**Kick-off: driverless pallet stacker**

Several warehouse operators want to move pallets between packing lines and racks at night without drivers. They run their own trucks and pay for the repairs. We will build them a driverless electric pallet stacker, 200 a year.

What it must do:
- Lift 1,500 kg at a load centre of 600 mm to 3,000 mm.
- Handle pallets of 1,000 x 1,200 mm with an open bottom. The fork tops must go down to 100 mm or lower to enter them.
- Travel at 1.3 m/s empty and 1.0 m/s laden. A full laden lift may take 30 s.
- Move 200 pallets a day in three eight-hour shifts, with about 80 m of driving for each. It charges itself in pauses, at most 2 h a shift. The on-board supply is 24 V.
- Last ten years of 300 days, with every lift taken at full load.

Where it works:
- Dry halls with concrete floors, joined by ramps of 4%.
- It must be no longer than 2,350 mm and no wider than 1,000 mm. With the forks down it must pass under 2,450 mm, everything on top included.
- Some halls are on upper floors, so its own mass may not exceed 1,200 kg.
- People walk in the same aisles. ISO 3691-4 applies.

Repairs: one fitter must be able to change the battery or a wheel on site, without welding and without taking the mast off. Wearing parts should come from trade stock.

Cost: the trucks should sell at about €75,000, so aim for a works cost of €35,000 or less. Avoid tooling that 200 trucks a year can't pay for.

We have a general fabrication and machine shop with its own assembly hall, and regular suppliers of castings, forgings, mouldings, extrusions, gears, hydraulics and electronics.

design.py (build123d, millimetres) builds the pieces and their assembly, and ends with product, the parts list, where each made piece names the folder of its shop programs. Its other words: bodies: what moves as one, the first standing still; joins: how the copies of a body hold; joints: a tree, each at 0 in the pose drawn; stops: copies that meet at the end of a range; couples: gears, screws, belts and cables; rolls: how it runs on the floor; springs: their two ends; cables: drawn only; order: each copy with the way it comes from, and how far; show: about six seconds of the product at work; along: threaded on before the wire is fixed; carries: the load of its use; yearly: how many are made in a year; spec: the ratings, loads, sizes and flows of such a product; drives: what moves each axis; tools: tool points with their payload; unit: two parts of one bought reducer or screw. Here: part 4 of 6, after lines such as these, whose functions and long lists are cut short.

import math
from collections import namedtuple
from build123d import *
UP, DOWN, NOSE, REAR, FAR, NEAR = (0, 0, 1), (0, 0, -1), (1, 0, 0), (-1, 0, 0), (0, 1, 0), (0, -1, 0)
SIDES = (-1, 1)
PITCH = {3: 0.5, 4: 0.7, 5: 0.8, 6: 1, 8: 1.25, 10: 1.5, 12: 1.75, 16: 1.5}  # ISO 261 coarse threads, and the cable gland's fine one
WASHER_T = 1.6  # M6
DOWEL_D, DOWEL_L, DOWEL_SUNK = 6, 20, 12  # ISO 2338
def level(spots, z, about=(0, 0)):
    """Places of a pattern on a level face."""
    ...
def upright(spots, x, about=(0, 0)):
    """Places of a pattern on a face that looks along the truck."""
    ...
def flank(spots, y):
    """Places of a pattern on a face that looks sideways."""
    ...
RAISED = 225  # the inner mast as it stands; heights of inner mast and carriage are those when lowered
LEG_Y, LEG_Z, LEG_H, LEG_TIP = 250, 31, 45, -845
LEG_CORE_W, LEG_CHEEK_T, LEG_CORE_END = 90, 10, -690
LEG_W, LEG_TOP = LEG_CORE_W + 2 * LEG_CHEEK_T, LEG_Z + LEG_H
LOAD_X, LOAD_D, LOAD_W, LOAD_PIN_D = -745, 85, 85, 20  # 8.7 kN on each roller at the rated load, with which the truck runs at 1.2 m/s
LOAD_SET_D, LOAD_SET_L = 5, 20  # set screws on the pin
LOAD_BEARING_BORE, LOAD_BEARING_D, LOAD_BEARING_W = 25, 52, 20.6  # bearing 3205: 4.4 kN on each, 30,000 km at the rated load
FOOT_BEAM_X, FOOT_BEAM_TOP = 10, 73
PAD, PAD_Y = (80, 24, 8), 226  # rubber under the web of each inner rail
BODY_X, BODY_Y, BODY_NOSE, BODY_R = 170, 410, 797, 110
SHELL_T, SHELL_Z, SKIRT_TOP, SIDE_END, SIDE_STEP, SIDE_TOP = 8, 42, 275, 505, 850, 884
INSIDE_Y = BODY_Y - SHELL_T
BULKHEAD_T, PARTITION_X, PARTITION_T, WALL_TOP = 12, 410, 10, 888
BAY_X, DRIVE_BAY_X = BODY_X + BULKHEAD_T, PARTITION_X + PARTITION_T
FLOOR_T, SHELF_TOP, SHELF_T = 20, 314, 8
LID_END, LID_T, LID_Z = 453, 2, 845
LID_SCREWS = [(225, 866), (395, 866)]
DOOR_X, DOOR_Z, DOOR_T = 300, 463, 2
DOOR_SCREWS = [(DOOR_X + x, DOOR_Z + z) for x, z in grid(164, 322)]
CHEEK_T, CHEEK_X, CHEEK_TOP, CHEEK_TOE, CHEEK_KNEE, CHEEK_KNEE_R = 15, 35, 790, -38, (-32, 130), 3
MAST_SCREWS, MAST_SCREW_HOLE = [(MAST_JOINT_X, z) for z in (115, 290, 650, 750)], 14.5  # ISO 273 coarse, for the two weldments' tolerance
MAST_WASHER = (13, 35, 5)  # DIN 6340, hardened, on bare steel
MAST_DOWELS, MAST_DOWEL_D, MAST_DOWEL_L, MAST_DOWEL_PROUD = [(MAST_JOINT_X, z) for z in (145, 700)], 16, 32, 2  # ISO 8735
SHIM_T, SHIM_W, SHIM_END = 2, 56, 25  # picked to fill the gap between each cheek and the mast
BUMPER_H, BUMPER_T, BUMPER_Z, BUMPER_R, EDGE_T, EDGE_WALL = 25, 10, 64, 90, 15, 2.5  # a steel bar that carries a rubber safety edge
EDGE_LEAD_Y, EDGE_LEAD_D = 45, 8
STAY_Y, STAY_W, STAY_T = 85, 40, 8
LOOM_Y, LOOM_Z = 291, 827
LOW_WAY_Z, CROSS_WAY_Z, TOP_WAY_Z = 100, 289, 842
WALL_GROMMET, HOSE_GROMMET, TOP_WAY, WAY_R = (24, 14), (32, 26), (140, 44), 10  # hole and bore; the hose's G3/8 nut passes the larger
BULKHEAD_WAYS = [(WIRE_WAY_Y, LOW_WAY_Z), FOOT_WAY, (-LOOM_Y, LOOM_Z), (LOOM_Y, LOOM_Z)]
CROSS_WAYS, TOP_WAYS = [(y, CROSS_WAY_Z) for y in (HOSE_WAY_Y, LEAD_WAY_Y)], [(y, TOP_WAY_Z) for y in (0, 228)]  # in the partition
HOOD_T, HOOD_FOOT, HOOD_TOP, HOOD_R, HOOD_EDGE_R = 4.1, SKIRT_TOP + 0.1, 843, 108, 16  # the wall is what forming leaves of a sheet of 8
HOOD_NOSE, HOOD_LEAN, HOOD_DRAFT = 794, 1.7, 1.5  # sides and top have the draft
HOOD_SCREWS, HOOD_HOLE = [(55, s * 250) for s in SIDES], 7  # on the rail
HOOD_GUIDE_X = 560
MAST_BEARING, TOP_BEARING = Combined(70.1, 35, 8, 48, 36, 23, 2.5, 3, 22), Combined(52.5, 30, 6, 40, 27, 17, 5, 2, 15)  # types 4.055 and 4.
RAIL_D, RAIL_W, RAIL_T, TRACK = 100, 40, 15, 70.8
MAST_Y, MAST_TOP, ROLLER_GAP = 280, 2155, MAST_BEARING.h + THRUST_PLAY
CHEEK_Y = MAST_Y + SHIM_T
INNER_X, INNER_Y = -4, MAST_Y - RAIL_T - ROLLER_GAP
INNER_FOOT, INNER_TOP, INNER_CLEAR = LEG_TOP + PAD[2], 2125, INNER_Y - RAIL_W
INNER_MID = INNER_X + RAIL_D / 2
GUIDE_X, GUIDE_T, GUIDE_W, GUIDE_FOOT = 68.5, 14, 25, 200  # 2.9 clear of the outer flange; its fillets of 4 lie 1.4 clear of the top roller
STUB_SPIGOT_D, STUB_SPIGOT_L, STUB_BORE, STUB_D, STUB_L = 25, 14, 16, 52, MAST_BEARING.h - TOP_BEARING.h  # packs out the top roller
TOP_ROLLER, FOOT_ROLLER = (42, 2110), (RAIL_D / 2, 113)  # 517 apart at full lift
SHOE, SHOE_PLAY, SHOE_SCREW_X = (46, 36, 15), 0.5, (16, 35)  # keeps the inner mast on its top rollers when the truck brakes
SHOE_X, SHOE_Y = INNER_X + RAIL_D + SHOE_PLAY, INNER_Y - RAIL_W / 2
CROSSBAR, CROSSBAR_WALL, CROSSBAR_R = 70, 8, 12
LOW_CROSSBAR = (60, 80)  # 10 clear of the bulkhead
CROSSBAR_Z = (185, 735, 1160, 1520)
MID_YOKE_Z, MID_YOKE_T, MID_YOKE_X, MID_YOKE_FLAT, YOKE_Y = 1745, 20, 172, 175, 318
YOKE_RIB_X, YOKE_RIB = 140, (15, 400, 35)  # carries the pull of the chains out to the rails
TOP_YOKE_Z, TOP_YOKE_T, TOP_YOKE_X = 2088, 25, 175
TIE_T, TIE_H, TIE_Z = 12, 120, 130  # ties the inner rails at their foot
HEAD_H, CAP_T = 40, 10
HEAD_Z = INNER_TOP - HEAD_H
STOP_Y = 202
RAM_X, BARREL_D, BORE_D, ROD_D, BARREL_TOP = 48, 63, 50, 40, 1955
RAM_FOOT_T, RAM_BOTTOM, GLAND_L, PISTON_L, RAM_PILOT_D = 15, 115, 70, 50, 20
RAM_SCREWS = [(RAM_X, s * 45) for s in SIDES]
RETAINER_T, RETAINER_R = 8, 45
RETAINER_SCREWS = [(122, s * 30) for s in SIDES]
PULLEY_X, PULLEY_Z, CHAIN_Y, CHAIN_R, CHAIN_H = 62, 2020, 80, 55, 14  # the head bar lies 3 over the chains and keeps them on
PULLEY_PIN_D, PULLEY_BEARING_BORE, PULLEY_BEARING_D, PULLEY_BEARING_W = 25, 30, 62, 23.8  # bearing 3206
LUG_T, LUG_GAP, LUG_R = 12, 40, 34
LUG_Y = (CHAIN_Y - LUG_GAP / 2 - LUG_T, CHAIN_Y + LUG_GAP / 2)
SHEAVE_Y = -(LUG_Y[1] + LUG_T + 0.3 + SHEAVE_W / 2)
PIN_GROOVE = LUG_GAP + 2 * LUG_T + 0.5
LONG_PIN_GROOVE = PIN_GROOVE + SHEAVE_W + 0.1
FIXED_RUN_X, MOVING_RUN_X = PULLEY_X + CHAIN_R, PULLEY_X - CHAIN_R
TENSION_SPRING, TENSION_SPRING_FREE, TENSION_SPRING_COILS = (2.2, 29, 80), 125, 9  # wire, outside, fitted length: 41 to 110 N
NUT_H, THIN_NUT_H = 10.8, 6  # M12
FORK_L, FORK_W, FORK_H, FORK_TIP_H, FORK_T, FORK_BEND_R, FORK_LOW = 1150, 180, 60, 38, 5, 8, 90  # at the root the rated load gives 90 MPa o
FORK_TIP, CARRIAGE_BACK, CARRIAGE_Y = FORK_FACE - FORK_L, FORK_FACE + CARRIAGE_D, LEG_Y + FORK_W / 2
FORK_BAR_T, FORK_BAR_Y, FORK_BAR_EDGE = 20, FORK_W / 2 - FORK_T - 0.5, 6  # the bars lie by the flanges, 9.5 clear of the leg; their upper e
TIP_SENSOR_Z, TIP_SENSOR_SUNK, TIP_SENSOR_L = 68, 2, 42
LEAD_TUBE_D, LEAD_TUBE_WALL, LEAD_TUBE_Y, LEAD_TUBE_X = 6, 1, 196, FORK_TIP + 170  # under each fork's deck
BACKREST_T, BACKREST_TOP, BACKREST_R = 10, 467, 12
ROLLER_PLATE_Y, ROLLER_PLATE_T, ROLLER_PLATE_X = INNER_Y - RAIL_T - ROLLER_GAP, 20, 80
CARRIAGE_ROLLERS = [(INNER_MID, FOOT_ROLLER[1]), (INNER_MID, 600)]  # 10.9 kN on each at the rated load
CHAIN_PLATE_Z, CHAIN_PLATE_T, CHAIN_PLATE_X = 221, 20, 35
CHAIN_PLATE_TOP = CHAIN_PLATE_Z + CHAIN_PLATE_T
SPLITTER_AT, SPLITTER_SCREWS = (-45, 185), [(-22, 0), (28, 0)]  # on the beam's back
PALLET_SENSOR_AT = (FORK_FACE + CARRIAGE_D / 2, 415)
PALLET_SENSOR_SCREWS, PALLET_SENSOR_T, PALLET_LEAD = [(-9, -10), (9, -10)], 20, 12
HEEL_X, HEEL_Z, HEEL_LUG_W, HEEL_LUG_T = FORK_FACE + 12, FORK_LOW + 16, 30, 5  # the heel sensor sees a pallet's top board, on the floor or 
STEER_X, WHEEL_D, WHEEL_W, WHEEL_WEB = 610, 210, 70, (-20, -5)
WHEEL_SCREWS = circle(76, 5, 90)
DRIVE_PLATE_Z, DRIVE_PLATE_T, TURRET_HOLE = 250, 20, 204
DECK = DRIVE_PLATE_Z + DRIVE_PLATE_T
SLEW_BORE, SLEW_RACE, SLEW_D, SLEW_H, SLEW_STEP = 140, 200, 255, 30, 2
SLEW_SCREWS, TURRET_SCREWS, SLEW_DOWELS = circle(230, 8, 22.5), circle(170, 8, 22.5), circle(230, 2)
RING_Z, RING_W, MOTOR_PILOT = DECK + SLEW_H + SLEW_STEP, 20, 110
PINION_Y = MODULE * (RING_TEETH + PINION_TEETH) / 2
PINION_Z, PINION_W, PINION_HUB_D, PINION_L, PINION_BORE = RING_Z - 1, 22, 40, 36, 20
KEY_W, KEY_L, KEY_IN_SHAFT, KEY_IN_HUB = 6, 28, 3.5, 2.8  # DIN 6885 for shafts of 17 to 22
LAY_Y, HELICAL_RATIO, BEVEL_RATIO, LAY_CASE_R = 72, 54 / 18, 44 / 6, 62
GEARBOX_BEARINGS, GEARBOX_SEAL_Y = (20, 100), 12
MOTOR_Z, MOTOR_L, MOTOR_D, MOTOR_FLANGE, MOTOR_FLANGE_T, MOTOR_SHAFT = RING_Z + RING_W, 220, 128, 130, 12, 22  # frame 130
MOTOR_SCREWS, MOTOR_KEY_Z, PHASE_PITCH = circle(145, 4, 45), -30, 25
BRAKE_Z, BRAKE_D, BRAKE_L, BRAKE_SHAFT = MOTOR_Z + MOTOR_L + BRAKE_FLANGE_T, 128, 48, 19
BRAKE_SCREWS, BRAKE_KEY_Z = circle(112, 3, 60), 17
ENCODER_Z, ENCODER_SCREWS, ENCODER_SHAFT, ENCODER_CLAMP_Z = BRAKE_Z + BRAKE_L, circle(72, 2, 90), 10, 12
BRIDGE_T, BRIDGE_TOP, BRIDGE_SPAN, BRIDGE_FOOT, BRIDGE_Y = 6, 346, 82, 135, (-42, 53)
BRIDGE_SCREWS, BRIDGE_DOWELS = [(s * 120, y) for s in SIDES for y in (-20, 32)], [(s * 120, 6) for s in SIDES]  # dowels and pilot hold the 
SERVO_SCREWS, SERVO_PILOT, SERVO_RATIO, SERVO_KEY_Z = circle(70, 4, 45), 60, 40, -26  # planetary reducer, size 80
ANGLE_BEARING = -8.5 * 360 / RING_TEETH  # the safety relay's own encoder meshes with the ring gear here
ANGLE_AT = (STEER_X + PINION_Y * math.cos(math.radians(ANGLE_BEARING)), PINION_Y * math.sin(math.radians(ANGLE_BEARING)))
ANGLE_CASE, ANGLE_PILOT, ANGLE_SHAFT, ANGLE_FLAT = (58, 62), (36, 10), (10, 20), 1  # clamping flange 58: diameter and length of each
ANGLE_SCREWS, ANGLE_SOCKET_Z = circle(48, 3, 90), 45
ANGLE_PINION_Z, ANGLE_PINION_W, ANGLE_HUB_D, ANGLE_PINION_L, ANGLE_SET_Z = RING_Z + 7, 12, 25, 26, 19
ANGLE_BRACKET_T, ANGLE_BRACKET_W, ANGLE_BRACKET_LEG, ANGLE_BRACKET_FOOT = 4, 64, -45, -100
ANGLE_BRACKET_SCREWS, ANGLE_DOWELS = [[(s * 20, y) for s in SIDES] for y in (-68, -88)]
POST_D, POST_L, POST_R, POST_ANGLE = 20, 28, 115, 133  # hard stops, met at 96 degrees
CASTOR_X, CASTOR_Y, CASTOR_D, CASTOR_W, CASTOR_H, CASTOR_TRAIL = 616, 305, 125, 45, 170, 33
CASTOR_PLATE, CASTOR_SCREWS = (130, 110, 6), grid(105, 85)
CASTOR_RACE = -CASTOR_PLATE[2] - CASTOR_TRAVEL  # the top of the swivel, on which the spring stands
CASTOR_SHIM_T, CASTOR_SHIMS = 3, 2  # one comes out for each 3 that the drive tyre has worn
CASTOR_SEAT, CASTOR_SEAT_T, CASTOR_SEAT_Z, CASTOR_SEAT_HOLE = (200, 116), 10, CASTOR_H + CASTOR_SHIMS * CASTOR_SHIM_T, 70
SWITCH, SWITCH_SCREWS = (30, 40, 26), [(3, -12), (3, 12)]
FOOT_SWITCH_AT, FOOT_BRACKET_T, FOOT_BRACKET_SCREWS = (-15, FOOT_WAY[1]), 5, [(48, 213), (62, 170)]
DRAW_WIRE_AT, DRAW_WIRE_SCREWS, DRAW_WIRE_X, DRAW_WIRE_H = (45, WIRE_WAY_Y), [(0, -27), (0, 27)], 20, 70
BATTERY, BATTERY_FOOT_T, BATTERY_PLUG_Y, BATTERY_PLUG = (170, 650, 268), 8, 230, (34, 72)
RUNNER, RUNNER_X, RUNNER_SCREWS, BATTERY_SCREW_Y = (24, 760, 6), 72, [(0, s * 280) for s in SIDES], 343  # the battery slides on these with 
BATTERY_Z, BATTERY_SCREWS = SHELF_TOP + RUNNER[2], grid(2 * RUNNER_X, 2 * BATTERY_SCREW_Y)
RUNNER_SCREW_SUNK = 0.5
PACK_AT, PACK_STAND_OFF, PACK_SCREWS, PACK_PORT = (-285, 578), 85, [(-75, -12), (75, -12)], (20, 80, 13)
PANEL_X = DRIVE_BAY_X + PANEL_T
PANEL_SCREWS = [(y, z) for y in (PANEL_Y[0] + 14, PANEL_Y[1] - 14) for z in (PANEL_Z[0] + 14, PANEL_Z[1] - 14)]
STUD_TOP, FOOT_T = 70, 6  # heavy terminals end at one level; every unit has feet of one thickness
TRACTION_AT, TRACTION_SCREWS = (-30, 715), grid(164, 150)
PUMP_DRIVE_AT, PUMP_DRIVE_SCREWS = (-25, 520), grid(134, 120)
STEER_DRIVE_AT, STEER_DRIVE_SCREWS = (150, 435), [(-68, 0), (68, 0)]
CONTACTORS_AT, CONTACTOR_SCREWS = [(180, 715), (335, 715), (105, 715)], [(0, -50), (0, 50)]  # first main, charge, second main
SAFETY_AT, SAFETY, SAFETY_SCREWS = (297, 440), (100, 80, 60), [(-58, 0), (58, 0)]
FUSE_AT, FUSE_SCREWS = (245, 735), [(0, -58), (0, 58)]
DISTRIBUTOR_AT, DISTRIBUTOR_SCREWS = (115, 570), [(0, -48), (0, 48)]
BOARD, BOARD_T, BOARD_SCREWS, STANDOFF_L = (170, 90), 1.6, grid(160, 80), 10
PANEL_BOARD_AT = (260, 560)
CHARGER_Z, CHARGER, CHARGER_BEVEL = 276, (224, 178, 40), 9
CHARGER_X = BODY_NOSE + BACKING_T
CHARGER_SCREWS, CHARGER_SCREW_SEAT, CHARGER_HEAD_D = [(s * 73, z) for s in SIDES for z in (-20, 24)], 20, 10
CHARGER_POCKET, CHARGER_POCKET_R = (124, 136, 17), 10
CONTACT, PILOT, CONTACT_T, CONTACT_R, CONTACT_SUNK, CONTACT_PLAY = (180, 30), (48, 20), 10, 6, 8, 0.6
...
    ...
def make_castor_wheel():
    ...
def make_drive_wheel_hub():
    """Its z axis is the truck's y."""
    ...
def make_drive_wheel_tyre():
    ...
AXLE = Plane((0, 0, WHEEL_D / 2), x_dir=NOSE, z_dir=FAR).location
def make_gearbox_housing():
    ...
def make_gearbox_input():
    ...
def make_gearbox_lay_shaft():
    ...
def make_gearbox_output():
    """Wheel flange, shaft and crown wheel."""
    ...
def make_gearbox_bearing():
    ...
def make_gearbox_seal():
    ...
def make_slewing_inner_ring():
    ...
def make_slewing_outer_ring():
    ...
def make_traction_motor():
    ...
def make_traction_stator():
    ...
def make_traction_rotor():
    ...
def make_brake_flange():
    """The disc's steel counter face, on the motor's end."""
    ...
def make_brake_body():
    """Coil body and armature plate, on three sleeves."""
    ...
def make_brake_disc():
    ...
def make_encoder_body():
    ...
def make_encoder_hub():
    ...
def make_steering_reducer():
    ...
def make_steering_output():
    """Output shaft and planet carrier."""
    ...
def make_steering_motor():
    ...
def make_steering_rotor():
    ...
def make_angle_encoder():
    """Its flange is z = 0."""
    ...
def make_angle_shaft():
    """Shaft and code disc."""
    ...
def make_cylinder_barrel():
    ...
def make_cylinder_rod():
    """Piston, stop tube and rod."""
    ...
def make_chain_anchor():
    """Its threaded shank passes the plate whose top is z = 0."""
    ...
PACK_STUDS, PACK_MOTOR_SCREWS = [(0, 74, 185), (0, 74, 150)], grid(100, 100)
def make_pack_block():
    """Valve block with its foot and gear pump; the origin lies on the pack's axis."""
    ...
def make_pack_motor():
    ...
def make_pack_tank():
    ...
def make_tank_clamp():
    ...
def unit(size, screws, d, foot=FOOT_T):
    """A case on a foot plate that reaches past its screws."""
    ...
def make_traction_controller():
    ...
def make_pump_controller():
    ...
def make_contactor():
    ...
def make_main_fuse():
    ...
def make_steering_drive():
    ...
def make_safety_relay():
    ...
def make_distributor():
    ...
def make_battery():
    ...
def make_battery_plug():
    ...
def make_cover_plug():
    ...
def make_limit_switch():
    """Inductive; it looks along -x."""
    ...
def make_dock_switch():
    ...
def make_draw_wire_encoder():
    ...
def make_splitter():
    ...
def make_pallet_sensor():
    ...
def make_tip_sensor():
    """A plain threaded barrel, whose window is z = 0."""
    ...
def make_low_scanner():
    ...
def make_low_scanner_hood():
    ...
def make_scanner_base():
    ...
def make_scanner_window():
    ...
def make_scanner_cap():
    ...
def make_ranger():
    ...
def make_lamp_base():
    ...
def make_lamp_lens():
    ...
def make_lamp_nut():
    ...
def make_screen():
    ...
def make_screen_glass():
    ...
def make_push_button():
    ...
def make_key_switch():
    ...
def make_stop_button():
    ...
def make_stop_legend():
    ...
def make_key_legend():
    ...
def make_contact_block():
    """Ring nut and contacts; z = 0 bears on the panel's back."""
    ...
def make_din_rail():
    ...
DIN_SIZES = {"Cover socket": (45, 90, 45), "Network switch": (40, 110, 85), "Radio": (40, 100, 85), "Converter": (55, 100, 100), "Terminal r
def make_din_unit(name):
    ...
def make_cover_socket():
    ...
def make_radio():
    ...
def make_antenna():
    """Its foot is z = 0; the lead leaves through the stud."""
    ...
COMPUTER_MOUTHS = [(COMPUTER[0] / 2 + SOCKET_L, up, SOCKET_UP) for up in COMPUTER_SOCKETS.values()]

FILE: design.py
def make_computer_plug():
    """Its ring bears on the socket at z = 0."""
    r, end = M12_PLUG[0] / 2, M12_PLUG[1] - SOCKET_L
    return lathe((0, -SOCKET_L), (SOCKET_D / 2, -SOCKET_L), (SOCKET_D / 2, 0), (r, 0), (r, 14), (r - 0.5, 14), (r - 0.5, end - 12), (r - 3, end), (0, end))


def make_computer():
    _, height, depth = COMPUTER
    with BuildPart() as computer:
        add(unit(COMPUTER, COMPUTER_SCREWS, 5))
        with Locations((0, 0, depth)):
            with GridLocations(12, 0, 15, 1):  # cooling ribs
                Box(6, height, 20, mode=Mode.SUBTRACT)
        bosses(COMPUTER_MOUTHS, REAR, M12_SOCKET_D, SOCKET_L)
        holes(COMPUTER_MOUTHS, NOSE, SOCKET_D, SOCKET_L + 2)
    return computer.part


# Places

INNER, CARRIAGE = Pos(0, 0, RAISED), Pos(0, 0, 2 * RAISED)
TURRET = Pos(STEER_X, 0, 0)
SERVO = Pos(STEER_X, PINION_Y, BRIDGE_TOP) * Rot(0, 0, 90)
PINION = SERVO * Pos(0, 0, PINION_Z - BRIDGE_TOP)
ANGLE_ENCODER = Pos(*ANGLE_AT, BRIDGE_TOP)
ANGLE_PINION = Pos(*ANGLE_AT, ANGLE_PINION_Z) * Rot(0, 0, ANGLE_BEARING)
DOCK = seat((BODY_NOSE - SHELL_T, *DOCK_AT), REAR, NEAR)
PACK = Pos(DRIVE_BAY_X + PACK_STAND_OFF, *PACK_AT)
LOAD_AXLES = [seat((LOAD_X, s * LEG_Y, LOAD_D / 2), FAR) for s in SIDES]
CASTORS = [Pos(CASTOR_X, s * CASTOR_Y, CASTOR_H) for s in SIDES]
PULLEYS = [INNER * seat((PULLEY_X, s * CHAIN_Y, PULLEY_Z), (0, s, 0), NOSE) for s in SIDES]
PINS = [INNER * seat((PULLEY_X, s * LUG_Y[0], PULLEY_Z), (0, s, 0), NOSE) for s in SIDES]
TOP_STUBS = [seat((TOP_ROLLER[0], s * (MAST_Y - RAIL_T), TOP_ROLLER[1]), (0, -s, 0), NOSE) for s in SIDES]
STUBS = [INNER * seat((FOOT_ROLLER[0], s * INNER_Y, FOOT_ROLLER[1]), (0, s, 0), NOSE) for s in SIDES]
STUBS += [CARRIAGE * seat((x, s * ROLLER_PLATE_Y, z), (0, s, 0), NOSE) for s in SIDES for x, z in CARRIAGE_ROLLERS]
TOP_PIVOTS = [place * Pos(0, 0, STUB_L) for place in TOP_STUBS]
TENSIONER = Pos(FIXED_RUN_X, SHEAVE_Y, MID_YOKE_Z)
GLANDS = [TENSIONER * Pos(0, 0, TENSIONER_TOP), CARRIAGE * Pos(MOVING_RUN_X, SHEAVE_Y, CHAIN_PLATE_TOP), seat((BODY_NOSE, EDGE_LEAD_Y, BUMPER_Z), NOSE)]
ANCHORS = [Pos(FIXED_RUN_X, s * CHAIN_Y, MID_YOKE_Z + MID_YOKE_T) for s in SIDES] + [CARRIAGE * Pos(MOVING_RUN_X, s * CHAIN_Y, CHAIN_PLATE_TOP) for s in SIDES]
FORKS = [CARRIAGE * Pos(0, s * LEG_Y, FORK_LOW) for s in SIDES]
TIP_SENSORS = [CARRIAGE * seat((FORK_TIP, s * LEG_Y, TIP_SENSOR_Z), REAR) for s in SIDES]
HEEL_SENSOR = CARRIAGE * seat((HEEL_X, 0, HEEL_Z), REAR)
LEAD_TUBE_Z = FORK_LOW - FORK_T - LEAD_TUBE_D / 2
PALLET_SENSOR = CARRIAGE * seat((PALLET_SENSOR_AT[0], -CARRIAGE_Y - BACKREST_T, PALLET_SENSOR_AT[1]), NEAR, NOSE)
CONDUIT_WAY = (Rot(0, -CONDUIT_SLOPE, 0) * Pos(REAR)).position
CONDUIT_MOUTHS = [seat((x, s * LOOM_Y, z), way) for (x, z), way in ((CONDUIT_START, CONDUIT_WAY), ((CONDUIT_X, CONDUIT_TOP), UP)) for s in SIDES]
LIMIT_SWITCHES = [*STEER_SWITCHES, TOP_SWITCH, FOOT_SWITCH]
LAMPS = [seat((LAMP_X, s * LAMP_Y, ARM_Z), DOWN) for s in SIDES]
STOP_BUTTONS = [seat((STOP_BUTTON_AT[0], s * CABINET_Y, STOP_BUTTON_AT[1]), (0, s, 0), NOSE) for s in SIDES]
ON_LEGEND, BEHIND_PANEL = Pos(0, 0, LEGEND_T), Pos(0, 0, -CABINET_T) * Rot(180, 0, 0)


def facing(x, at):
    """A place on a face that looks to the nose: its x is the truck's y, its y is up."""
    return seat((x, *at), NOSE, FAR)


CHARGER_PLACE = facing(CHARGER_X, (0, CHARGER_Z))
BOARDS = [facing(PANEL_X, PANEL_BOARD_AT), facing(GEAR_X, CABINET_BOARD_AT)]
SPLITTER, ARM_SPLITTER = CARRIAGE * facing(CARRIAGE_BACK, SPLITTER_AT), Pos(*ARM_SPLITTER_AT, ARM_Z + ARM_BACK_T)
COMPUTER_PLUGS = [facing(GEAR_X, COMPUTER_AT) * seat(mouth, NOSE) for mouth in COMPUTER_MOUTHS]
COVER_SOCKET = facing(GEAR_X, (DIN_Y["Cover socket"], DIN_Z))
STRAP_TERMINAL = CHARGER_PLACE * Pos(*CONTACTS_AT[0], CHARGER_POCKET[2])
LOWER_SCREWS = [(y, z) for y, z in CONTACT_SCREWS if z < CONTACTS_AT[1][1]]  # the upper two bear on the strap
CONTROLS = [facing(CABINET_FRONT, (CONTROLS_Y, z)) for z in CONTROLS_Z]


def screwed(screw, spots, way, place=Location()):
    return [place * seat(spot, way) * screw for spot in spots]


def on_both_flanks(screw, spots, y):
    return [copy for s in SIDES for copy in screwed(screw, flank(spots, s * y), (0, s, 0))]


def at_each(piece, places, shift=Location()):
    return [place * shift * piece for place in places]


if __name__ == "__main__":
    leg_core, leg_cheek, leg_nose, stay, door, key = make_leg_core(), make_leg_cheek(), make_leg_nose(), make_stay(), make_battery_door(), make_parallel_key()
    crossbar, cabinet_bar, conduit, guide_bar, lug = make_crossbar(), make_cabinet_bar(), make_conduit(), make_guide_bar(), make_pulley_lug()
    castor_seat, steering_stop, pad, castor_shim, mast_shim = make_castor_seat(), make_steering_stop(), make_mast_pad(), make_castor_shim(), make_mast_shim()
    runner, shoe, lead_tube, stop, stop_nut = make_battery_runner(), make_back_shoe(), make_lead_tube(), make_button_screw(10, 25), make_nut(10, 16, 8.4)
    roller_plate, fork_bar, contactor, standoff = make_roller_plate(), make_fork_bar(), make_contactor(), make_standoff()
    charge_contact, pilot_contact, gearbox_bearing, lens = make_charge_contact(), make_pilot_contact(), make_gearbox_bearing(), make_lamp_lens()
    nut, thin_nut, pin_screw, flip = make_nut(12, 18, NUT_H), make_nut(12, 18, THIN_NUT_H), make_set_screw(6, 20, 3), Rot(180, 0, 0)
    grommet, splitter, lamp_base, clinch_nut = make_grommet(*LEAD_GROMMET, ARM_BACK_T), make_splitter(), make_lamp_base(), make_clinch_nut(4)
    load_set, mast_dowel, barrel_sensor, sensor_nut = make_set_screw(LOAD_SET_D, LOAD_SET_L, 2.5), make_mast_dowel(), make_tip_sensor(), make_nut(12, 17, 4)
    load_bearings = [axle * turn * Pos(0, 0, (LOAD_W - LOAD_BEARING_W) / 2) for axle in LOAD_AXLES for turn in (flip, Location())]
    board_posts = [place * Pos(x, y, 0) for place in BOARDS for x, y in BOARD_SCREWS]
    assembly = Compound(children=[
        *[Pos(0, s * LEG_Y, LEG_Z) * leg_core for s in SIDES],  # Leg core
        *[Pos(0, s * LEG_Y + k * (LEG_W - LEG_CHEEK_T) / 2, 0) * leg_cheek for s in SIDES for k in SIDES],  # Leg cheek
        *[Pos(LEG_TIP, s * LEG_Y, LEG_TOP) * leg_nose for s in SIDES],  # Leg nose
        Pos(0, 0, FOOT_BEAM_TOP) * make_foot_beam(),  # Foot beam-1
        Pos(0, 0, SHELL_Z) * make_floor_plate(),  # Floor plate-1
        Pos(BODY_X, 0, 0) * make_bulkhead(),  # Bulkhead-1
        *screwed(make_grommet(*WALL_GROMMET, BULKHEAD_T), upright(BULKHEAD_WAYS, BODY_X), REAR),  # Wall grommet
        seat((BODY_X, 0, LOW_WAY_Z), REAR) * make_grommet(*HOSE_GROMMET, BULKHEAD_T),  # Hose grommet-1
        Pos(PARTITION_X, 0, 0) * make_partition(),  # Partition-1
        *at_each(make_edge_trim(), [facing(DRIVE_BAY_X, way) for way in TOP_WAYS]),  # Edge trim
        *screwed(make_grommet(*HOSE_GROMMET, PARTITION_T), upright(CROSS_WAYS, DRIVE_BAY_X), NOSE),  # Partition grommet
        Pos(0, 0, SHELF_TOP) * make_battery_shelf(),  # Battery shelf-1
        Pos(0, -CHEEK_Y, 0) * make_near_mast_cheek(),  # Near mast cheek-1
        Pos(0, CHEEK_Y, 0) * make_far_mast_cheek(),  # Far mast cheek-1
        Pos(0, 0, DRIVE_PLATE_Z) * make_drive_plate(),  # Drive plate-1
        *at_each(castor_seat, CASTORS, Pos(0, 0, CASTOR_SEAT_Z - CASTOR_H)),  # Castor seat
        *[TURRET * Rot(0, 0, 90 + s * POST_ANGLE) * Pos(POST_R, 0, DRIVE_PLATE_Z) * steering_stop for s in SIDES],  # Steering stop
        Location() * make_body_shell(),  # Body shell-1
        Pos(0, 0, BUMPER_Z) * make_bumper(),  # Bumper-1
        Pos(0, 0, BUMPER_Z) * make_safety_edge(),  # Safety edge-1
        *[Pos(BODY_NOSE, s * STAY_Y, BUMPER_Z) * stay for s in SIDES],  # Stay
        *[seat((HOOD_GUIDE_X, s * (INSIDE_Y - STAY_T / 2), DECK), FAR, UP) * stay for s in SIDES],  # Stay
        UNDER_RIDGE * make_hood_rail(),  # Hood rail-1
        facing(BODY_NOSE, (0, CHARGER_Z)) * make_charger_backing(),  # Charger backing-1
        *[Pos(INNER_MID, s * PAD_Y, LEG_TOP) * pad for s in SIDES],  # Mast pad
        Rot(0, -HOOD_LEAN, 0) * make_hood(),  # Hood-1
        *screwed(make_washer(18), level(HOOD_SCREWS, HOOD_T), UP, UNDER_RIDGE),  # Hood washer
        *screwed(make_button_screw(6, 12), level(HOOD_SCREWS, HOOD_T + WASHER_T), UP, UNDER_RIDGE),  # Hood screw
        Location() * make_battery_lid(),  # Battery lid-1
        *on_both_flanks(make_button_screw(6, 10), LID_SCREWS, BODY_Y + LID_T),  # Lid screw
        *[Pos(0, s * (BODY_Y + DOOR_T / 2), 0) * door for s in SIDES],  # Battery door
        *on_both_flanks(make_button_screw(6, 10), DOOR_SCREWS, BODY_Y + DOOR_T),  # Door screw

        *at_each(make_load_roller(), LOAD_AXLES),  # Load roller
        *at_each(make_load_bearing_inner(), load_bearings),  # Load bearing inner
        *at_each(make_load_bearing_outer(), load_bearings),  # Load bearing outer
        *at_each(make_load_spacer(), load_bearings, Pos(0, 0, LOAD_BEARING_W / 2) * flip),  # Load spacer
        *at_each(make_load_pin(), LOAD_AXLES),  # Load pin
        *[Pos(LOAD_X, s * LEG_Y + k * (LEG_W - LEG_CHEEK_T) / 2, (LOAD_D + LOAD_PIN_D) / 2 + LOAD_SET_L) * load_set for s in SIDES for k in SIDES],  # Load pin screw
        *[place * Pos(0, 0, k * CASTOR_SHIM_T) * castor_shim for place in CASTORS for k in range(CASTOR_SHIMS)],  # Castor shim
        *at_each(make_castor_plate(), CASTORS),  # Castor plate
        *at_each(make_castor_post(), CASTORS),  # Castor post
        *at_each(make_castor_spring(), CASTORS, Pos(0, 0, CASTOR_RACE)),  # Castor spring
        *at_each(make_castor_fork(), CASTORS),  # Castor fork
        *at_each(make_castor_wheel(), CASTORS, seat((-CASTOR_TRAIL, 0, CASTOR_D / 2 - CASTOR_H), FAR)),  # Castor wheel
        *[copy for place in CASTORS for copy in screwed(make_cap_screw(10, 25), level(CASTOR_SCREWS, -CASTOR_PLATE[2]), DOWN, place)],  # Castor screw

        *at_each(make_dowel(), [Pos(spot) for spot in DOWELS], Pos(0, 0, -DOWEL_SUNK)),  # Dowel
        TURRET * Pos(0, 0, DECK) * make_slewing_outer_ring(),  # Slewing outer ring-1
        TURRET * Pos(0, 0, DECK) * make_slewing_inner_ring(),  # Slewing inner ring-1
        *screwed(make_cap_screw(10, 35), level(SLEW_SCREWS, DECK + SLEW_H - 11), UP, TURRET),  # Slewing screw
        TURRET * make_gearbox_housing(),  # Gearbox housing-1
        TURRET * make_gearbox_input(),  # Gearbox input-1
        TURRET * Pos(0, LAY_Y, 0) * make_gearbox_lay_shaft(),  # Gearbox lay shaft-1
        TURRET * AXLE * make_gearbox_output(),  # Gearbox output-1
        *[TURRET * AXLE * Pos(0, 0, y) * gearbox_bearing for y in GEARBOX_BEARINGS],  # Gearbox taper bearing
        TURRET * AXLE * Pos(0, 0, GEARBOX_SEAL_Y) * make_gearbox_seal(),  # Gearbox lip seal-1
        TURRET * AXLE * make_drive_wheel_hub(),  # Drive wheel hub-1
        TURRET * AXLE * make_drive_wheel_tyre(),  # Drive wheel tyre-1
        *screwed(make_cap_screw(10, 25), level(WHEEL_SCREWS, WHEEL_WEB[0]), DOWN, TURRET * AXLE),  # Wheel screw

        TURRET * Pos(0, 0, RING_Z) * make_ring_gear(),  # Ring gear-1
        *screwed(make_cap_screw(10, 70), level(TURRET_SCREWS, MOTOR_Z), UP, TURRET),  # Turret screw
        TURRET * Pos(0, 0, MOTOR_Z) * make_traction_motor(),  # Traction motor-1
        TURRET * Pos(0, 0, MOTOR_Z) * make_traction_stator(),  # Traction stator-1
        TURRET * Pos(0, 0, MOTOR_Z) * make_traction_rotor(),  # Traction rotor-1
        *screwed(make_cap_screw(8, 30), level(MOTOR_SCREWS, MOTOR_Z + MOTOR_FLANGE_T), UP, TURRET),  # Motor screw
        TURRET * Pos(MOTOR_SHAFT / 2 - KEY_IN_SHAFT, 0, MOTOR_Z + MOTOR_KEY_Z) * key,  # Key-1
        TURRET * Pos(BRAKE_SHAFT / 2 - KEY_IN_SHAFT, 0, BRAKE_Z + BRAKE_KEY_Z) * key,  # Key-2
        TURRET * Pos(0, 0, BRAKE_Z) * make_brake_flange(),  # Brake flange-1
        TURRET * Pos(0, 0, BRAKE_Z) * make_brake_body(),  # Brake body-1
        TURRET * Pos(0, 0, BRAKE_Z) * make_brake_disc(),  # Brake disc-1
        *screwed(make_cap_screw(6, 65), level(BRAKE_SCREWS, ENCODER_Z), UP, TURRET),  # Brake screw
        TURRET * Pos(0, 0, ENCODER_Z) * make_encoder_body(),  # Encoder body-1
        TURRET * Pos(0, 0, ENCODER_Z) * make_encoder_hub(),  # Encoder hub-1
        TURRET * seat((ENCODER_SHAFT / 2 + 4, 0, ENCODER_Z + ENCODER_CLAMP_Z), NOSE) * make_set_screw(3, 4, 1.5),  # Encoder hub screw-1
        *screwed(make_cap_screw(4, 10), level(ENCODER_SCREWS, ENCODER_Z + 3), UP, TURRET),  # Encoder screw
        Pos(STEER_X, PINION_Y, BRIDGE_TOP) * make_servo_bridge(),  # Servo bridge-1
        *screwed(make_cap_screw(8, 20), level(BRIDGE_SCREWS, DECK + BRIDGE_T, (STEER_X, PINION_Y)), UP),  # Bridge screw
        SERVO * make_steering_reducer(),  # Steering reducer-1
        SERVO * make_steering_output(),  # Steering output-1
        SERVO * make_steering_motor(),  # Steering motor-1
        SERVO * make_steering_rotor(),  # Steering rotor-1
        *screwed(make_cap_screw(5, 16), level(SERVO_SCREWS, -BRIDGE_T), DOWN, SERVO),  # Servo screw
        SERVO * Pos(PINION_BORE / 2 - KEY_IN_SHAFT, 0, SERVO_KEY_Z) * key,  # Key-3
        PINION * make_steering_pinion(),  # Steering pinion-1
        PINION * flip * make_washer(25),  # Pinion washer-1
        PINION * flip * Pos(0, 0, WASHER_T) * make_cap_screw(6, 12),  # Pinion screw-1
        ANGLE_ENCODER * make_angle_bracket(),  # Angle bracket-1
        *screwed(make_cap_screw(8, 20), level(ANGLE_BRACKET_SCREWS, DECK + ANGLE_BRACKET_T, ANGLE_AT), UP),  # Angle bracket screw
        ANGLE_ENCODER * make_angle_encoder(),  # Angle encoder-1
        ANGLE_ENCODER * Rot(0, 0, ANGLE_BEARING) * make_angle_shaft(),  # Angle shaft-1
        *screwed(make_cap_screw(4, 10), level(ANGLE_SCREWS, -ANGLE_BRACKET_T), DOWN, ANGLE_ENCODER),  # Angle encoder screw
        ANGLE_PINION * make_angle_pinion(),  # Angle pinion-1
        ANGLE_PINION * seat((ANGLE_SHAFT[0] / 2 - ANGLE_FLAT + 8, 0, ANGLE_SET_Z), NOSE) * make_set_screw(4, 8, 2),  # Angle pinion screw-1
        DOCK * make_dock_switch(),  # Dock switch-1
        *screwed(make_cap_screw(4, 20), level(DOCK_SCREWS, DOCK_SWITCH[2]), UP, DOCK),  # Dock switch screw
        *at_each(make_limit_switch(), LIMIT_SWITCHES),  # Limit switch
        *[copy for place in LIMIT_SWITCHES[:3] for copy in screwed(make_cap_screw(4, 35), level(SWITCH_SCREWS, SWITCH[2]), UP, place)],  # Switch screw
        *screwed(make_cap_screw(4, 30), level(SWITCH_SCREWS, SWITCH[2]), UP, FOOT_SWITCH),  # Foot switch screw
        Pos(0, -CHEEK_Y - CHEEK_T, 0) * make_foot_bracket(),  # Foot bracket-1
        *screwed(make_button_screw(6, 16), flank(FOOT_BRACKET_SCREWS, -CHEEK_Y - CHEEK_T - FOOT_BRACKET_T), NEAR),  # Foot bracket screw

        Pos(0, -MAST_Y, 0) * make_near_outer_rail(),  # Near outer rail-1
        Pos(0, MAST_Y, 0) * make_far_outer_rail(),  # Far outer rail-1
        *[Pos(RAIL_D + LOW_CROSSBAR[0] / 2, 0, z) * crossbar for z in CROSSBAR_Z[:2]],  # Crossbar
        *[Pos(RAIL_D + CROSSBAR / 2, 0, z) * cabinet_bar for z in CROSSBAR_Z[2:]],  # Cabinet bar
        Pos(0, 0, MID_YOKE_Z) * make_middle_yoke(),  # Middle yoke-1
        Pos(YOKE_RIB_X, 0, MID_YOKE_Z + MID_YOKE_T) * make_yoke_rib(),  # Yoke rib-1
        TENSIONER * make_cable_tensioner(),  # Cable tensioner-1
        TENSIONER * Pos(0, 0, -TENSION_SPRING[2]) * make_tension_spring(),  # Tension spring-1
        *at_each(make_cable_gland(), GLANDS),  # Cable gland
        Pos(0, 0, TOP_YOKE_Z) * make_top_yoke(),  # Top yoke-1
        *[Pos(SHOE_X, s * SHOE_Y, TOP_YOKE_Z + TOP_YOKE_T) * shoe for s in SIDES],  # Back shoe
        *screwed(make_washer(12), level(SHOE_SCREWS, TOP_YOKE_Z + TOP_YOKE_T + SHOE[2]), UP),  # Shoe washer
        *screwed(make_button_screw(6, 25), level(SHOE_SCREWS, TOP_YOKE_Z + TOP_YOKE_T + SHOE[2] + WASHER_T), UP),  # Shoe screw
        Pos(0, 0, TOP_YOKE_Z + TOP_YOKE_T) * make_scanner_riser(),  # Scanner riser-1
        Pos(0, 0, ARM_TOP) * make_scanner_seat(),  # Scanner seat-1
        *[Pos(0, s * LOOM_Y, 0) * conduit for s in SIDES],  # Conduit
        *at_each(make_conduit_bush(), CONDUIT_MOUTHS),  # Conduit bush
        *at_each(make_top_stub(), TOP_STUBS),  # Top stub
        *at_each(make_top_pivot(), TOP_PIVOTS),  # Top pivot
        *at_each(make_top_roller_hub(), TOP_PIVOTS),  # Top roller hub
        *at_each(make_top_roller(), TOP_PIVOTS),  # Top roller
        *[Pos(0, s * (MAST_Y + SHIM_T / 2), 0) * mast_shim for s in SIDES],  # Mast shim
        *on_both_flanks(make_mast_washer(), MAST_SCREWS, CHEEK_Y + CHEEK_T),  # Mast washer
        *on_both_flanks(make_button_screw(12, 35), MAST_SCREWS, CHEEK_Y + CHEEK_T + MAST_WASHER[2]),  # Mast screw
        *on_both_flanks(mast_dowel, MAST_DOWELS, CHEEK_Y + CHEEK_T + MAST_DOWEL_PROUD),  # Mast dowel
        INNER * Pos(INNER_X, -INNER_Y, 0) * make_near_inner_rail(),  # Near inner rail-1
        INNER * Pos(INNER_X, INNER_Y, 0) * make_far_inner_rail(),  # Far inner rail-1
        *[INNER * Pos(GUIDE_X, s * (INNER_Y + GUIDE_W / 2), GUIDE_FOOT) * guide_bar for s in SIDES],  # Guide bar
        INNER * Pos(INNER_X + RAIL_D, 0, TIE_Z) * make_inner_tie(),  # Inner tie-1
        INNER * Pos(0, 0, HEAD_Z) * make_head_bar(),  # Head bar-1
        INNER * Pos(0, 0, INNER_TOP) * make_head_cap(),  # Head cap-1
        INNER * Pos(INNER_X, 0, INNER_TOP - 8) * make_head_plate(),  # Head plate-1
        *[INNER * Pos(PULLEY_X, s * (y + LUG_T / 2) - LUG_T / 2, PULLEY_Z) * lug for s in SIDES for y in LUG_Y],  # Pulley lug
        *at_each(make_roller_stub(), STUBS),  # Roller stub
        *at_each(make_track_plug(), STUBS[:2], seat((0, 0, -MAST_BEARING.pivot_l), DOWN)),  # Track plug
        *at_each(make_mast_roller_hub(), STUBS),  # Mast roller hub
        *at_each(make_mast_roller(), STUBS),  # Mast roller
        *[INNER * Pos(INNER_MID, s * STOP_Y, INNER_TOP) * flip * stop for s in SIDES],  # Carriage stop
        *[INNER * Pos(INNER_MID, s * STOP_Y, INNER_TOP + CAP_T) * stop_nut for s in SIDES],  # Stop nut
        *at_each(make_chain_pulley(), PULLEYS),  # Chain pulley
        *at_each(make_pulley_bearing_inner(), PULLEYS),  # Pulley bearing inner
        *at_each(make_pulley_bearing_outer(), PULLEYS),  # Pulley bearing outer
        *at_each(make_pulley_circlip(), PULLEYS, Pos(0, 0, PULLEY_BEARING_W / 2)),  # Pulley circlip
        *at_each(make_pulley_spacer(), [place * turn for place in PULLEYS for turn in (flip, Location())], Pos(0, 0, PULLEY_BEARING_W / 2) * flip),  # Pulley spacer
        PINS[0] * make_long_pulley_pin(),  # Long pulley pin-1
        PINS[1] * make_pulley_pin(),  # Pulley pin-1
        *screwed(pin_screw, [(PULLEY_X + PULLEY_PIN_D / 2 + 20, s * (y + LUG_T / 2), PULLEY_Z) for s in SIDES for y in LUG_Y], NOSE, INNER),  # Pulley pin screw
        INNER * seat((PULLEY_X, SHEAVE_Y, PULLEY_Z), NEAR) * make_cable_sheave(),  # Cable sheave-1
        *at_each(make_pin_circlip(), [PINS[0] * Pos(0, 0, LONG_PIN_GROOVE), PINS[1] * Pos(0, 0, PIN_GROOVE)]),  # Pin circlip
        Pos(0, 0, MID_YOKE_Z) * make_ram_retainer(),  # Ram retainer-1
        *screwed(make_cap_screw(10, 25), level(RETAINER_SCREWS, MID_YOKE_Z - RETAINER_T), DOWN),  # Retainer screw
        Pos(RAM_X, 0, 0) * make_cylinder_barrel(),  # Cylinder barrel-1
        INNER * Pos(RAM_X, 0, 0) * make_cylinder_rod(),  # Cylinder rod-1
        *screwed(make_cap_screw(10, 30), level(RAM_SCREWS, FOOT_BEAM_TOP + RAM_FOOT_T), UP),  # Cylinder screw
        INNER * Pos(RAM_X, 0, INNER_TOP + CAP_T) * make_cap_screw(10, 30),  # Rod screw-1
        *at_each(make_chain_anchor(), ANCHORS),  # Chain anchor
        *at_each(thin_nut, ANCHORS),  # Anchor check nut
        *at_each(nut, ANCHORS, Pos(0, 0, -MID_YOKE_T - NUT_H)),  # Anchor nut
        *at_each(thin_nut, ANCHORS, Pos(0, 0, -MID_YOKE_T - NUT_H - THIN_NUT_H)),  # Anchor lock nut
        Pos(*DRAW_WIRE_AT, FOOT_BEAM_TOP) * make_draw_wire_encoder(),  # Draw-wire encoder-1
        *screwed(make_cap_screw(5, 16), level(DRAW_WIRE_SCREWS, FOOT_BEAM_TOP + FOOT_T, DRAW_WIRE_AT), UP),  # Draw-wire screw

        *at_each(make_fork(), FORKS),  # Fork
        *[place * Pos(0, k * (FORK_BAR_Y - FORK_BAR_T / 2), 0) * fork_bar for place in FORKS for k in SIDES],  # Fork bar
        *at_each(make_fork_nose(), FORKS),  # Fork nose
        *[CARRIAGE * seat((LEAD_TUBE_X, s * LEAD_TUBE_Y, LEAD_TUBE_Z), NOSE) * lead_tube for s in SIDES],  # Lead tube
        CARRIAGE * make_carriage_beam(),  # Carriage beam-1
        CARRIAGE * make_backrest(),  # Backrest-1
        *[CARRIAGE * Pos(0, s * (ROLLER_PLATE_Y - ROLLER_PLATE_T / 2), 0) * roller_plate for s in SIDES],  # Roller plate
        CARRIAGE * Pos(0, 0, CHAIN_PLATE_Z) * make_chain_plate(),  # Chain plate-1
        CARRIAGE * seat((DRAW_WIRE_X, DRAW_WIRE_AT[1], CHAIN_PLATE_Z), DOWN) * make_cap_screw(4, 8),  # Wire screw-1
        *at_each(barrel_sensor, TIP_SENSORS, Pos(0, 0, -TIP_SENSOR_SUNK)),  # Tip sensor
        *at_each(sensor_nut, TIP_SENSORS, Pos(0, 0, -FORK_T - 4)),  # Tip sensor nut
        CARRIAGE * Pos(HEEL_X, 0, HEEL_Z) * make_heel_lug(),  # Heel lug-1
        HEEL_SENSOR * barrel_sensor,  # Heel sensor-1
        HEEL_SENSOR * Pos(0, 0, -HEEL_LUG_T - 4) * sensor_nut,  # Heel sensor nut-1
        PALLET_SENSOR * make_pallet_sensor(),  # Pallet sensor-1
        *screwed(make_cap_screw(4, 30), level(PALLET_SENSOR_SCREWS, PALLET_SENSOR_T), UP, PALLET_SENSOR),  # Pallet sensor screw
        SPLITTER * splitter,  # Sensor splitter-1
        *[copy for place in (SPLITTER, ARM_SPLITTER) for copy in screwed(make_cap_screw(3, 6), level(SPLITTER_SCREWS, 3), UP, place)],  # Splitter screw

        *[Pos(DOOR_X + s * RUNNER_X, 0, SHELF_TOP) * runner for s in SIDES],  # Battery runner
        *screwed(make_runner_screw(), level(RUNNER_FIXINGS, BATTERY_Z - RUNNER_SCREW_SUNK), UP),  # Runner screw
        Pos(DOOR_X, 0, BATTERY_Z) * make_battery(),  # Battery-1
        Pos(DOOR_X, BATTERY_PLUG_Y, BATTERY_Z + BATTERY[2]) * make_battery_plug(),  # Battery plug-1
        *screwed(make_cap_screw(8, 25), level(BATTERY_SCREWS, BATTERY_Z + BATTERY_FOOT_T, (DOOR_X, 0)), UP),  # Battery screw
        PACK * make_pack_block(),  # Pack valve block-1
        PACK * make_pack_motor(),  # Pack motor-1
        PACK * make_pack_tank(),  # Pack tank-1
        PACK * make_tank_clamp(),  # Tank clamp-1
        *screwed(make_cap_screw(6, 20), level(PACK_MOTOR_SCREWS, 38), UP, PACK),  # Pack motor screw
        *screwed(make_cap_screw(10, 20), upright(PACK_SCREWS, DRIVE_BAY_X + 10, PACK_AT), NOSE),  # Pack screw
        Pos(DRIVE_BAY_X, 0, 0) * make_power_panel(),  # Power panel-1
        *screwed(make_cap_screw(8, 20), upright(PANEL_SCREWS, PANEL_X), NOSE),  # Panel screw
        facing(PANEL_X, TRACTION_AT) * make_traction_controller(),  # Traction controller-1
        facing(PANEL_X, PUMP_DRIVE_AT) * make_pump_controller(),  # Pump controller-1
        facing(PANEL_X, STEER_DRIVE_AT) * make_steering_drive(),  # Steering drive-1
        *[facing(PANEL_X, at) * contactor for at in CONTACTORS_AT],  # Contactor
        facing(PANEL_X, FUSE_AT) * make_main_fuse(),  # Main fuse-1
        facing(PANEL_X, DISTRIBUTOR_AT) * make_distributor(),  # Distributor-1
        facing(PANEL_X, SAFETY_AT) * make_safety_relay(),  # Safety relay-1
        *screwed(make_cap_screw(5, 14), upright(UNIT_SCREWS, PANEL_X + FOOT_T), NOSE),  # Unit screw
        *at_each(standoff, board_posts),  # Standoff
        *at_each(make_io_board(), BOARDS, Pos(0, 0, STANDOFF_L)),  # IO board
        *at_each(make_cap_screw(3, 6), board_posts, Pos(0, 0, STANDOFF_L + BOARD_T)),  # Board screw

        CHARGER_PLACE * make_charger_block(),  # Charger block-1
        *[CHARGER_PLACE * Pos(*at, CHARGER[2] - CONTACT_SUNK) * charge_contact for at in CONTACTS_AT],  # Charge contact
        *[CHARGER_PLACE * Pos(*at, CHARGER[2] - CONTACT_SUNK) * Rot(0, 0, turn) * pilot_contact for at, turn in zip(PILOTS_AT, (180, 0))],  # Pilot contact
        CHARGER_PLACE * Pos(0, 0, CHARGER_POCKET[2]) * make_charge_strap(),  # Charge strap-1
        STRAP_TERMINAL * make_clinch_nut(6),  # Strap nut-1
        STRAP_TERMINAL * flip * Pos(0, 0, STRAP_T) * make_washer(12),  # Strap washer-1
        STRAP_TERMINAL * flip * Pos(0, 0, STRAP_T + WASHER_T) * make_cap_screw(6, 10),  # Strap screw-1
        *screwed(make_contact_sleeve(), level(CONTACT_SCREWS, CHARGER_POCKET[2]), UP, CHARGER_PLACE),  # Contact sleeve
        *screwed(make_washer(12), level(LOWER_SCREWS, CHARGER_POCKET[2]), DOWN, CHARGER_PLACE),  # Contact washer
        *screwed(make_cap_screw(6, 25), [(*at, CHARGER_POCKET[2] - (WASHER_T if at in LOWER_SCREWS else STRAP_T)) for at in CONTACT_SCREWS], DOWN, CHARGER_PLACE),  # Contact screw
        *screwed(make_cap_screw(5, 25), level(CHARGER_SCREWS, CHARGER_SCREW_SEAT), UP, CHARGER_PLACE),  # Charger screw
        Location() * make_nose_bracket(),  # Nose bracket-1
        *screwed(make_button_screw(5, 10), upright(NOSE_BRACKET_SCREWS, BODY_NOSE + NOSE_BRACKET_T), NOSE),  # Nose bracket screw
        Pos(LOW_SCANNER_X, 0, LOW_SCANNER_Z) * make_low_scanner(),  # Low scanner-1
        Pos(LOW_SCANNER_X, 0, LOW_SCANNER_Z) * make_low_scanner_hood(),  # Low scanner hood-1
        *screwed(make_cap_screw(4, 10), level(LOW_SCANNER_SCREWS, LOW_SCANNER_Z - NOSE_BRACKET_T, (LOW_SCANNER_X, 0)), DOWN),  # Low scanner screw

        Location() * make_cabinet_tray(),  # Cabinet tray-1

        *[copy for s in SIDES for copy in screwed(clinch_nut, flank(COVER_SCREWS, s * (CABINET_Y - 2 * CABINET_T)), (0, -s, 0))],  # Clinch nut
        *[copy for s in SIDES for copy in screwed(clinch_nut, flank([ARM_COVER_SCREW], s * (ARM_Y - ARM_T - ARM_BACK_T)), (0, -s, 0))],  # Clinch nut
        *[seat(spot, way) * make_grommet(*GROMMET, CABINET_T) for spots, way in ((BACK_WAYS, REAR), (ROOF_WAYS, UP)) for spot in spots],  # Cabinet grommet
        Pos(*VENT_AT, CABINET_Z[0]) * make_floor_vent(),  # Floor vent-1
        *screwed(make_hole_plug(), level(SPARE_WAYS, CABINET_Z[0]), DOWN),  # Hole plug
        Pos(*ANTENNA_AT, CABINET_Z[1]) * make_antenna(),  # Antenna-1
        Pos(*ANTENNA_AT, CABINET_Z[1] - CABINET_T - ANTENNA_NUT_H) * make_nut(ANTENNA_STUD[0], 22, ANTENNA_NUT_H),  # Antenna nut-1
        Location() * make_backplate(),  # Backplate-1
        *screwed(make_clinch_nut(5), upright(BACKPLATE_NUTS, GEAR_X - BACKPLATE_T), REAR),  # Backplate nut
        *screwed(make_button_screw(8, 16), upright(CABINET_SCREWS, CABINET_X + CABINET_T + BACKPLATE_T), NOSE),  # Cabinet screw
        facing(GEAR_X, (0, DIN_Z)) * make_din_rail(),  # DIN rail-1
        *screwed(make_button_screw(5, 6), upright(DIN_SCREWS, GEAR_X + 1, (0, DIN_Z)), NOSE),  # DIN rail screw
        COVER_SOCKET * make_cover_socket(),  # Cover socket-1
        COVER_SOCKET * Pos(0, 0, DIN_SIZES["Cover socket"][2]) * make_cover_plug(),  # Cover plug-1
        facing(GEAR_X, (DIN_Y["Network switch"], DIN_Z)) * make_din_unit("Network switch"),  # Network switch-1
        facing(GEAR_X, (DIN_Y["Radio"], DIN_Z)) * make_radio(),  # Radio-1
        facing(GEAR_X, (DIN_Y["Converter"], DIN_Z)) * make_din_unit("Converter"),  # Converter-1
        facing(GEAR_X, (DIN_Y["Terminal row"], DIN_Z)) * make_din_unit("Terminal row"),  # Terminal row-1
        facing(GEAR_X, COMPUTER_AT) * make_computer(),  # Computer-1
        *screwed(make_cap_screw(5, 12), upright(COMPUTER_SCREWS, GEAR_X + FOOT_T, COMPUTER_AT), NOSE),  # Computer screw
        *at_each(make_computer_plug(), COMPUTER_PLUGS),  # Computer plug
        Location() * make_cabinet_cover(),  # Cabinet cover-1
        *on_both_flanks(make_button_screw(4, 8), COVER_SCREWS, CABINET_Y),  # Cover screw
        facing(CABINET_FRONT, SCREEN_AT) * make_screen(),  # Screen-1
        facing(CABINET_FRONT, SCREEN_AT) * make_screen_glass(),  # Screen glass-1
        *screwed(make_cap_screw(4, 8), upright(SCREEN_SCREWS, CABINET_FRONT - CABINET_T, SCREEN_AT), REAR),  # Screen screw
        CONTROLS[0] * make_key_legend(),  # Key legend-1
        CONTROLS[0] * ON_LEGEND * make_key_switch(),  # Key switch-1
        *at_each(make_push_button(), CONTROLS[1:]),  # Push button
        *at_each(make_stop_legend(), STOP_BUTTONS),  # Stop legend
        *at_each(make_stop_button(), STOP_BUTTONS, ON_LEGEND),  # Stop button
        *at_each(make_contact_block(), CONTROLS + STOP_BUTTONS, BEHIND_PANEL),  # Contact block

        Location() * make_arm_back(),  # Arm back-1
        *screwed(make_button_screw(8, 16), upright(ARM_SCREWS, TOP_YOKE_X + ARM_BACK_T), NOSE),  # Arm screw
        *screwed(grommet, ARM_WAYS, DOWN),  # Lead grommet
        facing(BODY_NOSE + NOSE_BRACKET_T, (0, LOW_SCANNER_LEAD_Z)) * grommet,  # Lead grommet-3
        ARM_SPLITTER * splitter,  # Sensor splitter-2
        Location() * make_arm_wall(),  # Arm wall-1
        Location() * make_arm_roof(),  # Arm roof-1
        *on_both_flanks(make_button_screw(4, 8), [ARM_COVER_SCREW], ARM_Y),  # Arm cover screw
        Pos(SCANNER_X, 0, ARM_TOP) * make_scanner_base(),  # Scanner base-1
        Pos(SCANNER_X, 0, ARM_TOP) * make_scanner_window(),  # Scanner window-1
        Pos(SCANNER_X, 0, ARM_TOP) * make_scanner_cap(),  # Scanner cap-1
        *screwed(make_cap_screw(4, 16), level(SCANNER_SCREWS, ARM_TOP - SEAT_T, (SCANNER_X, 0)), DOWN),  # Scanner screw
        Pos(RANGER_X, 0, ARM_Z + ARM_BACK_T) * make_ranger(),  # Obstacle sensor-1
        *screwed(make_button_screw(4, 10), level(RANGER_SCREWS, ARM_Z, (RANGER_X, 0)), DOWN),  # Obstacle sensor screw
        LAMPS[0] * lamp_base,  # Clear lamp-1
        LAMPS[0] * lens,  # Clear lens-1
        LAMPS[1] * lamp_base,  # Green lamp-1
        LAMPS[1] * lens,  # Green lens-1
        *at_each(make_lamp_nut(), LAMPS, Pos(0, 0, -ARM_BACK_T - 6)),  # Lamp nut
    ])


# The pieces: how many, of what, and how they look

BLACK, YELLOW, AMBER, ZINC = "#2f3133 paint", "#f6c22e paint", "#f7bd5c paint", "zinc steel"
S235, S355, DC01 = "mild steel S235", "structural steel S355", "steel DC01"
PIECES, COUNT = {}, {}


def made(name, count, material, finish):
    PIECES[name], COUNT[name] = {"folder": name.lower().replace(" ", "_"), "material": material, "finish": finish}, count


def bought(name, count, sold_as, finish=None, grams=None, material=None, **more):
    facts = {"bought": sold_as, "finish": finish, "grams": grams, "material": material, **more}
    PIECES[name], COUNT[name] = {word: value for word, value in facts.items() if value}, count


def threads(spots, way, d, depth, male=False, pitch=None):
    """Threads that start at the spots of a face that looks along way."""
    return [{"male": male, "d": d, "pitch": pitch or PITCH[d], "from": list(spot), "to": list(Vector(spot) - Vector(way) * depth)} for spot in spots]


def each(*names):
    return [f"{name}-{k + 1}" for name in names for k in range(COUNT[name])]


def some(name, *numbers):
    return [f"{name}-{k}" for k in numbers]


for name, count in [("Leg core", 2), ("Leg cheek", 4), ("Leg nose", 2), ("Foot beam", 1), ("Near mast cheek", 1), ("Far mast cheek", 1),
                    ("Yoke rib", 1), ("Crossbar", 2), ("Cabinet bar", 2), ("Middle yoke", 1), ("Top yoke", 1), ("Inner tie", 1),
                    ("Head bar", 1), ("Pulley lug", 4), ("Top stub", 2), ("Track plug", 2), ("Fork", 2), ("Fork bar", 4), ("Carriage beam", 1), ("Roller plate", 2), ("Chain plate", 1)]:
    made(name, count, S355, BLACK)
for name, count in [("Floor plate", 1), ("Bulkhead", 1), ("Partition", 1), ("Battery shelf", 1), ("Drive plate", 1), ("Castor seat", 2), ("Steering stop", 2), ("Body shell", 1),
                    ("Bumper", 1), ("Stay", 4), ("Hood rail", 1), ("Charger backing", 1), ("Conduit", 2), ("Head cap", 1), ("Head plate", 1), ("Ram retainer", 1), ("Nose bracket", 1),
                    ("Fork nose", 2), ("Backrest", 1), ("Servo bridge", 1), ("Foot bracket", 1), ("Lead tube", 2), ("Scanner riser", 1), ("Scanner seat", 1),
                    ("Heel lug", 1), ("Angle bracket", 1)]:
    made(name, count, S235, BLACK)
for name, count, finish in [("Battery lid", 1, BLACK), ("Battery door", 2, BLACK), ("Cabinet tray", 1, YELLOW), ("Cabinet cover", 1, YELLOW),
                            ("Arm back", 1, AMBER), ("Arm wall", 1, AMBER), ("Arm roof", 1, AMBER)]:
    made(name, count, DC01, finish)
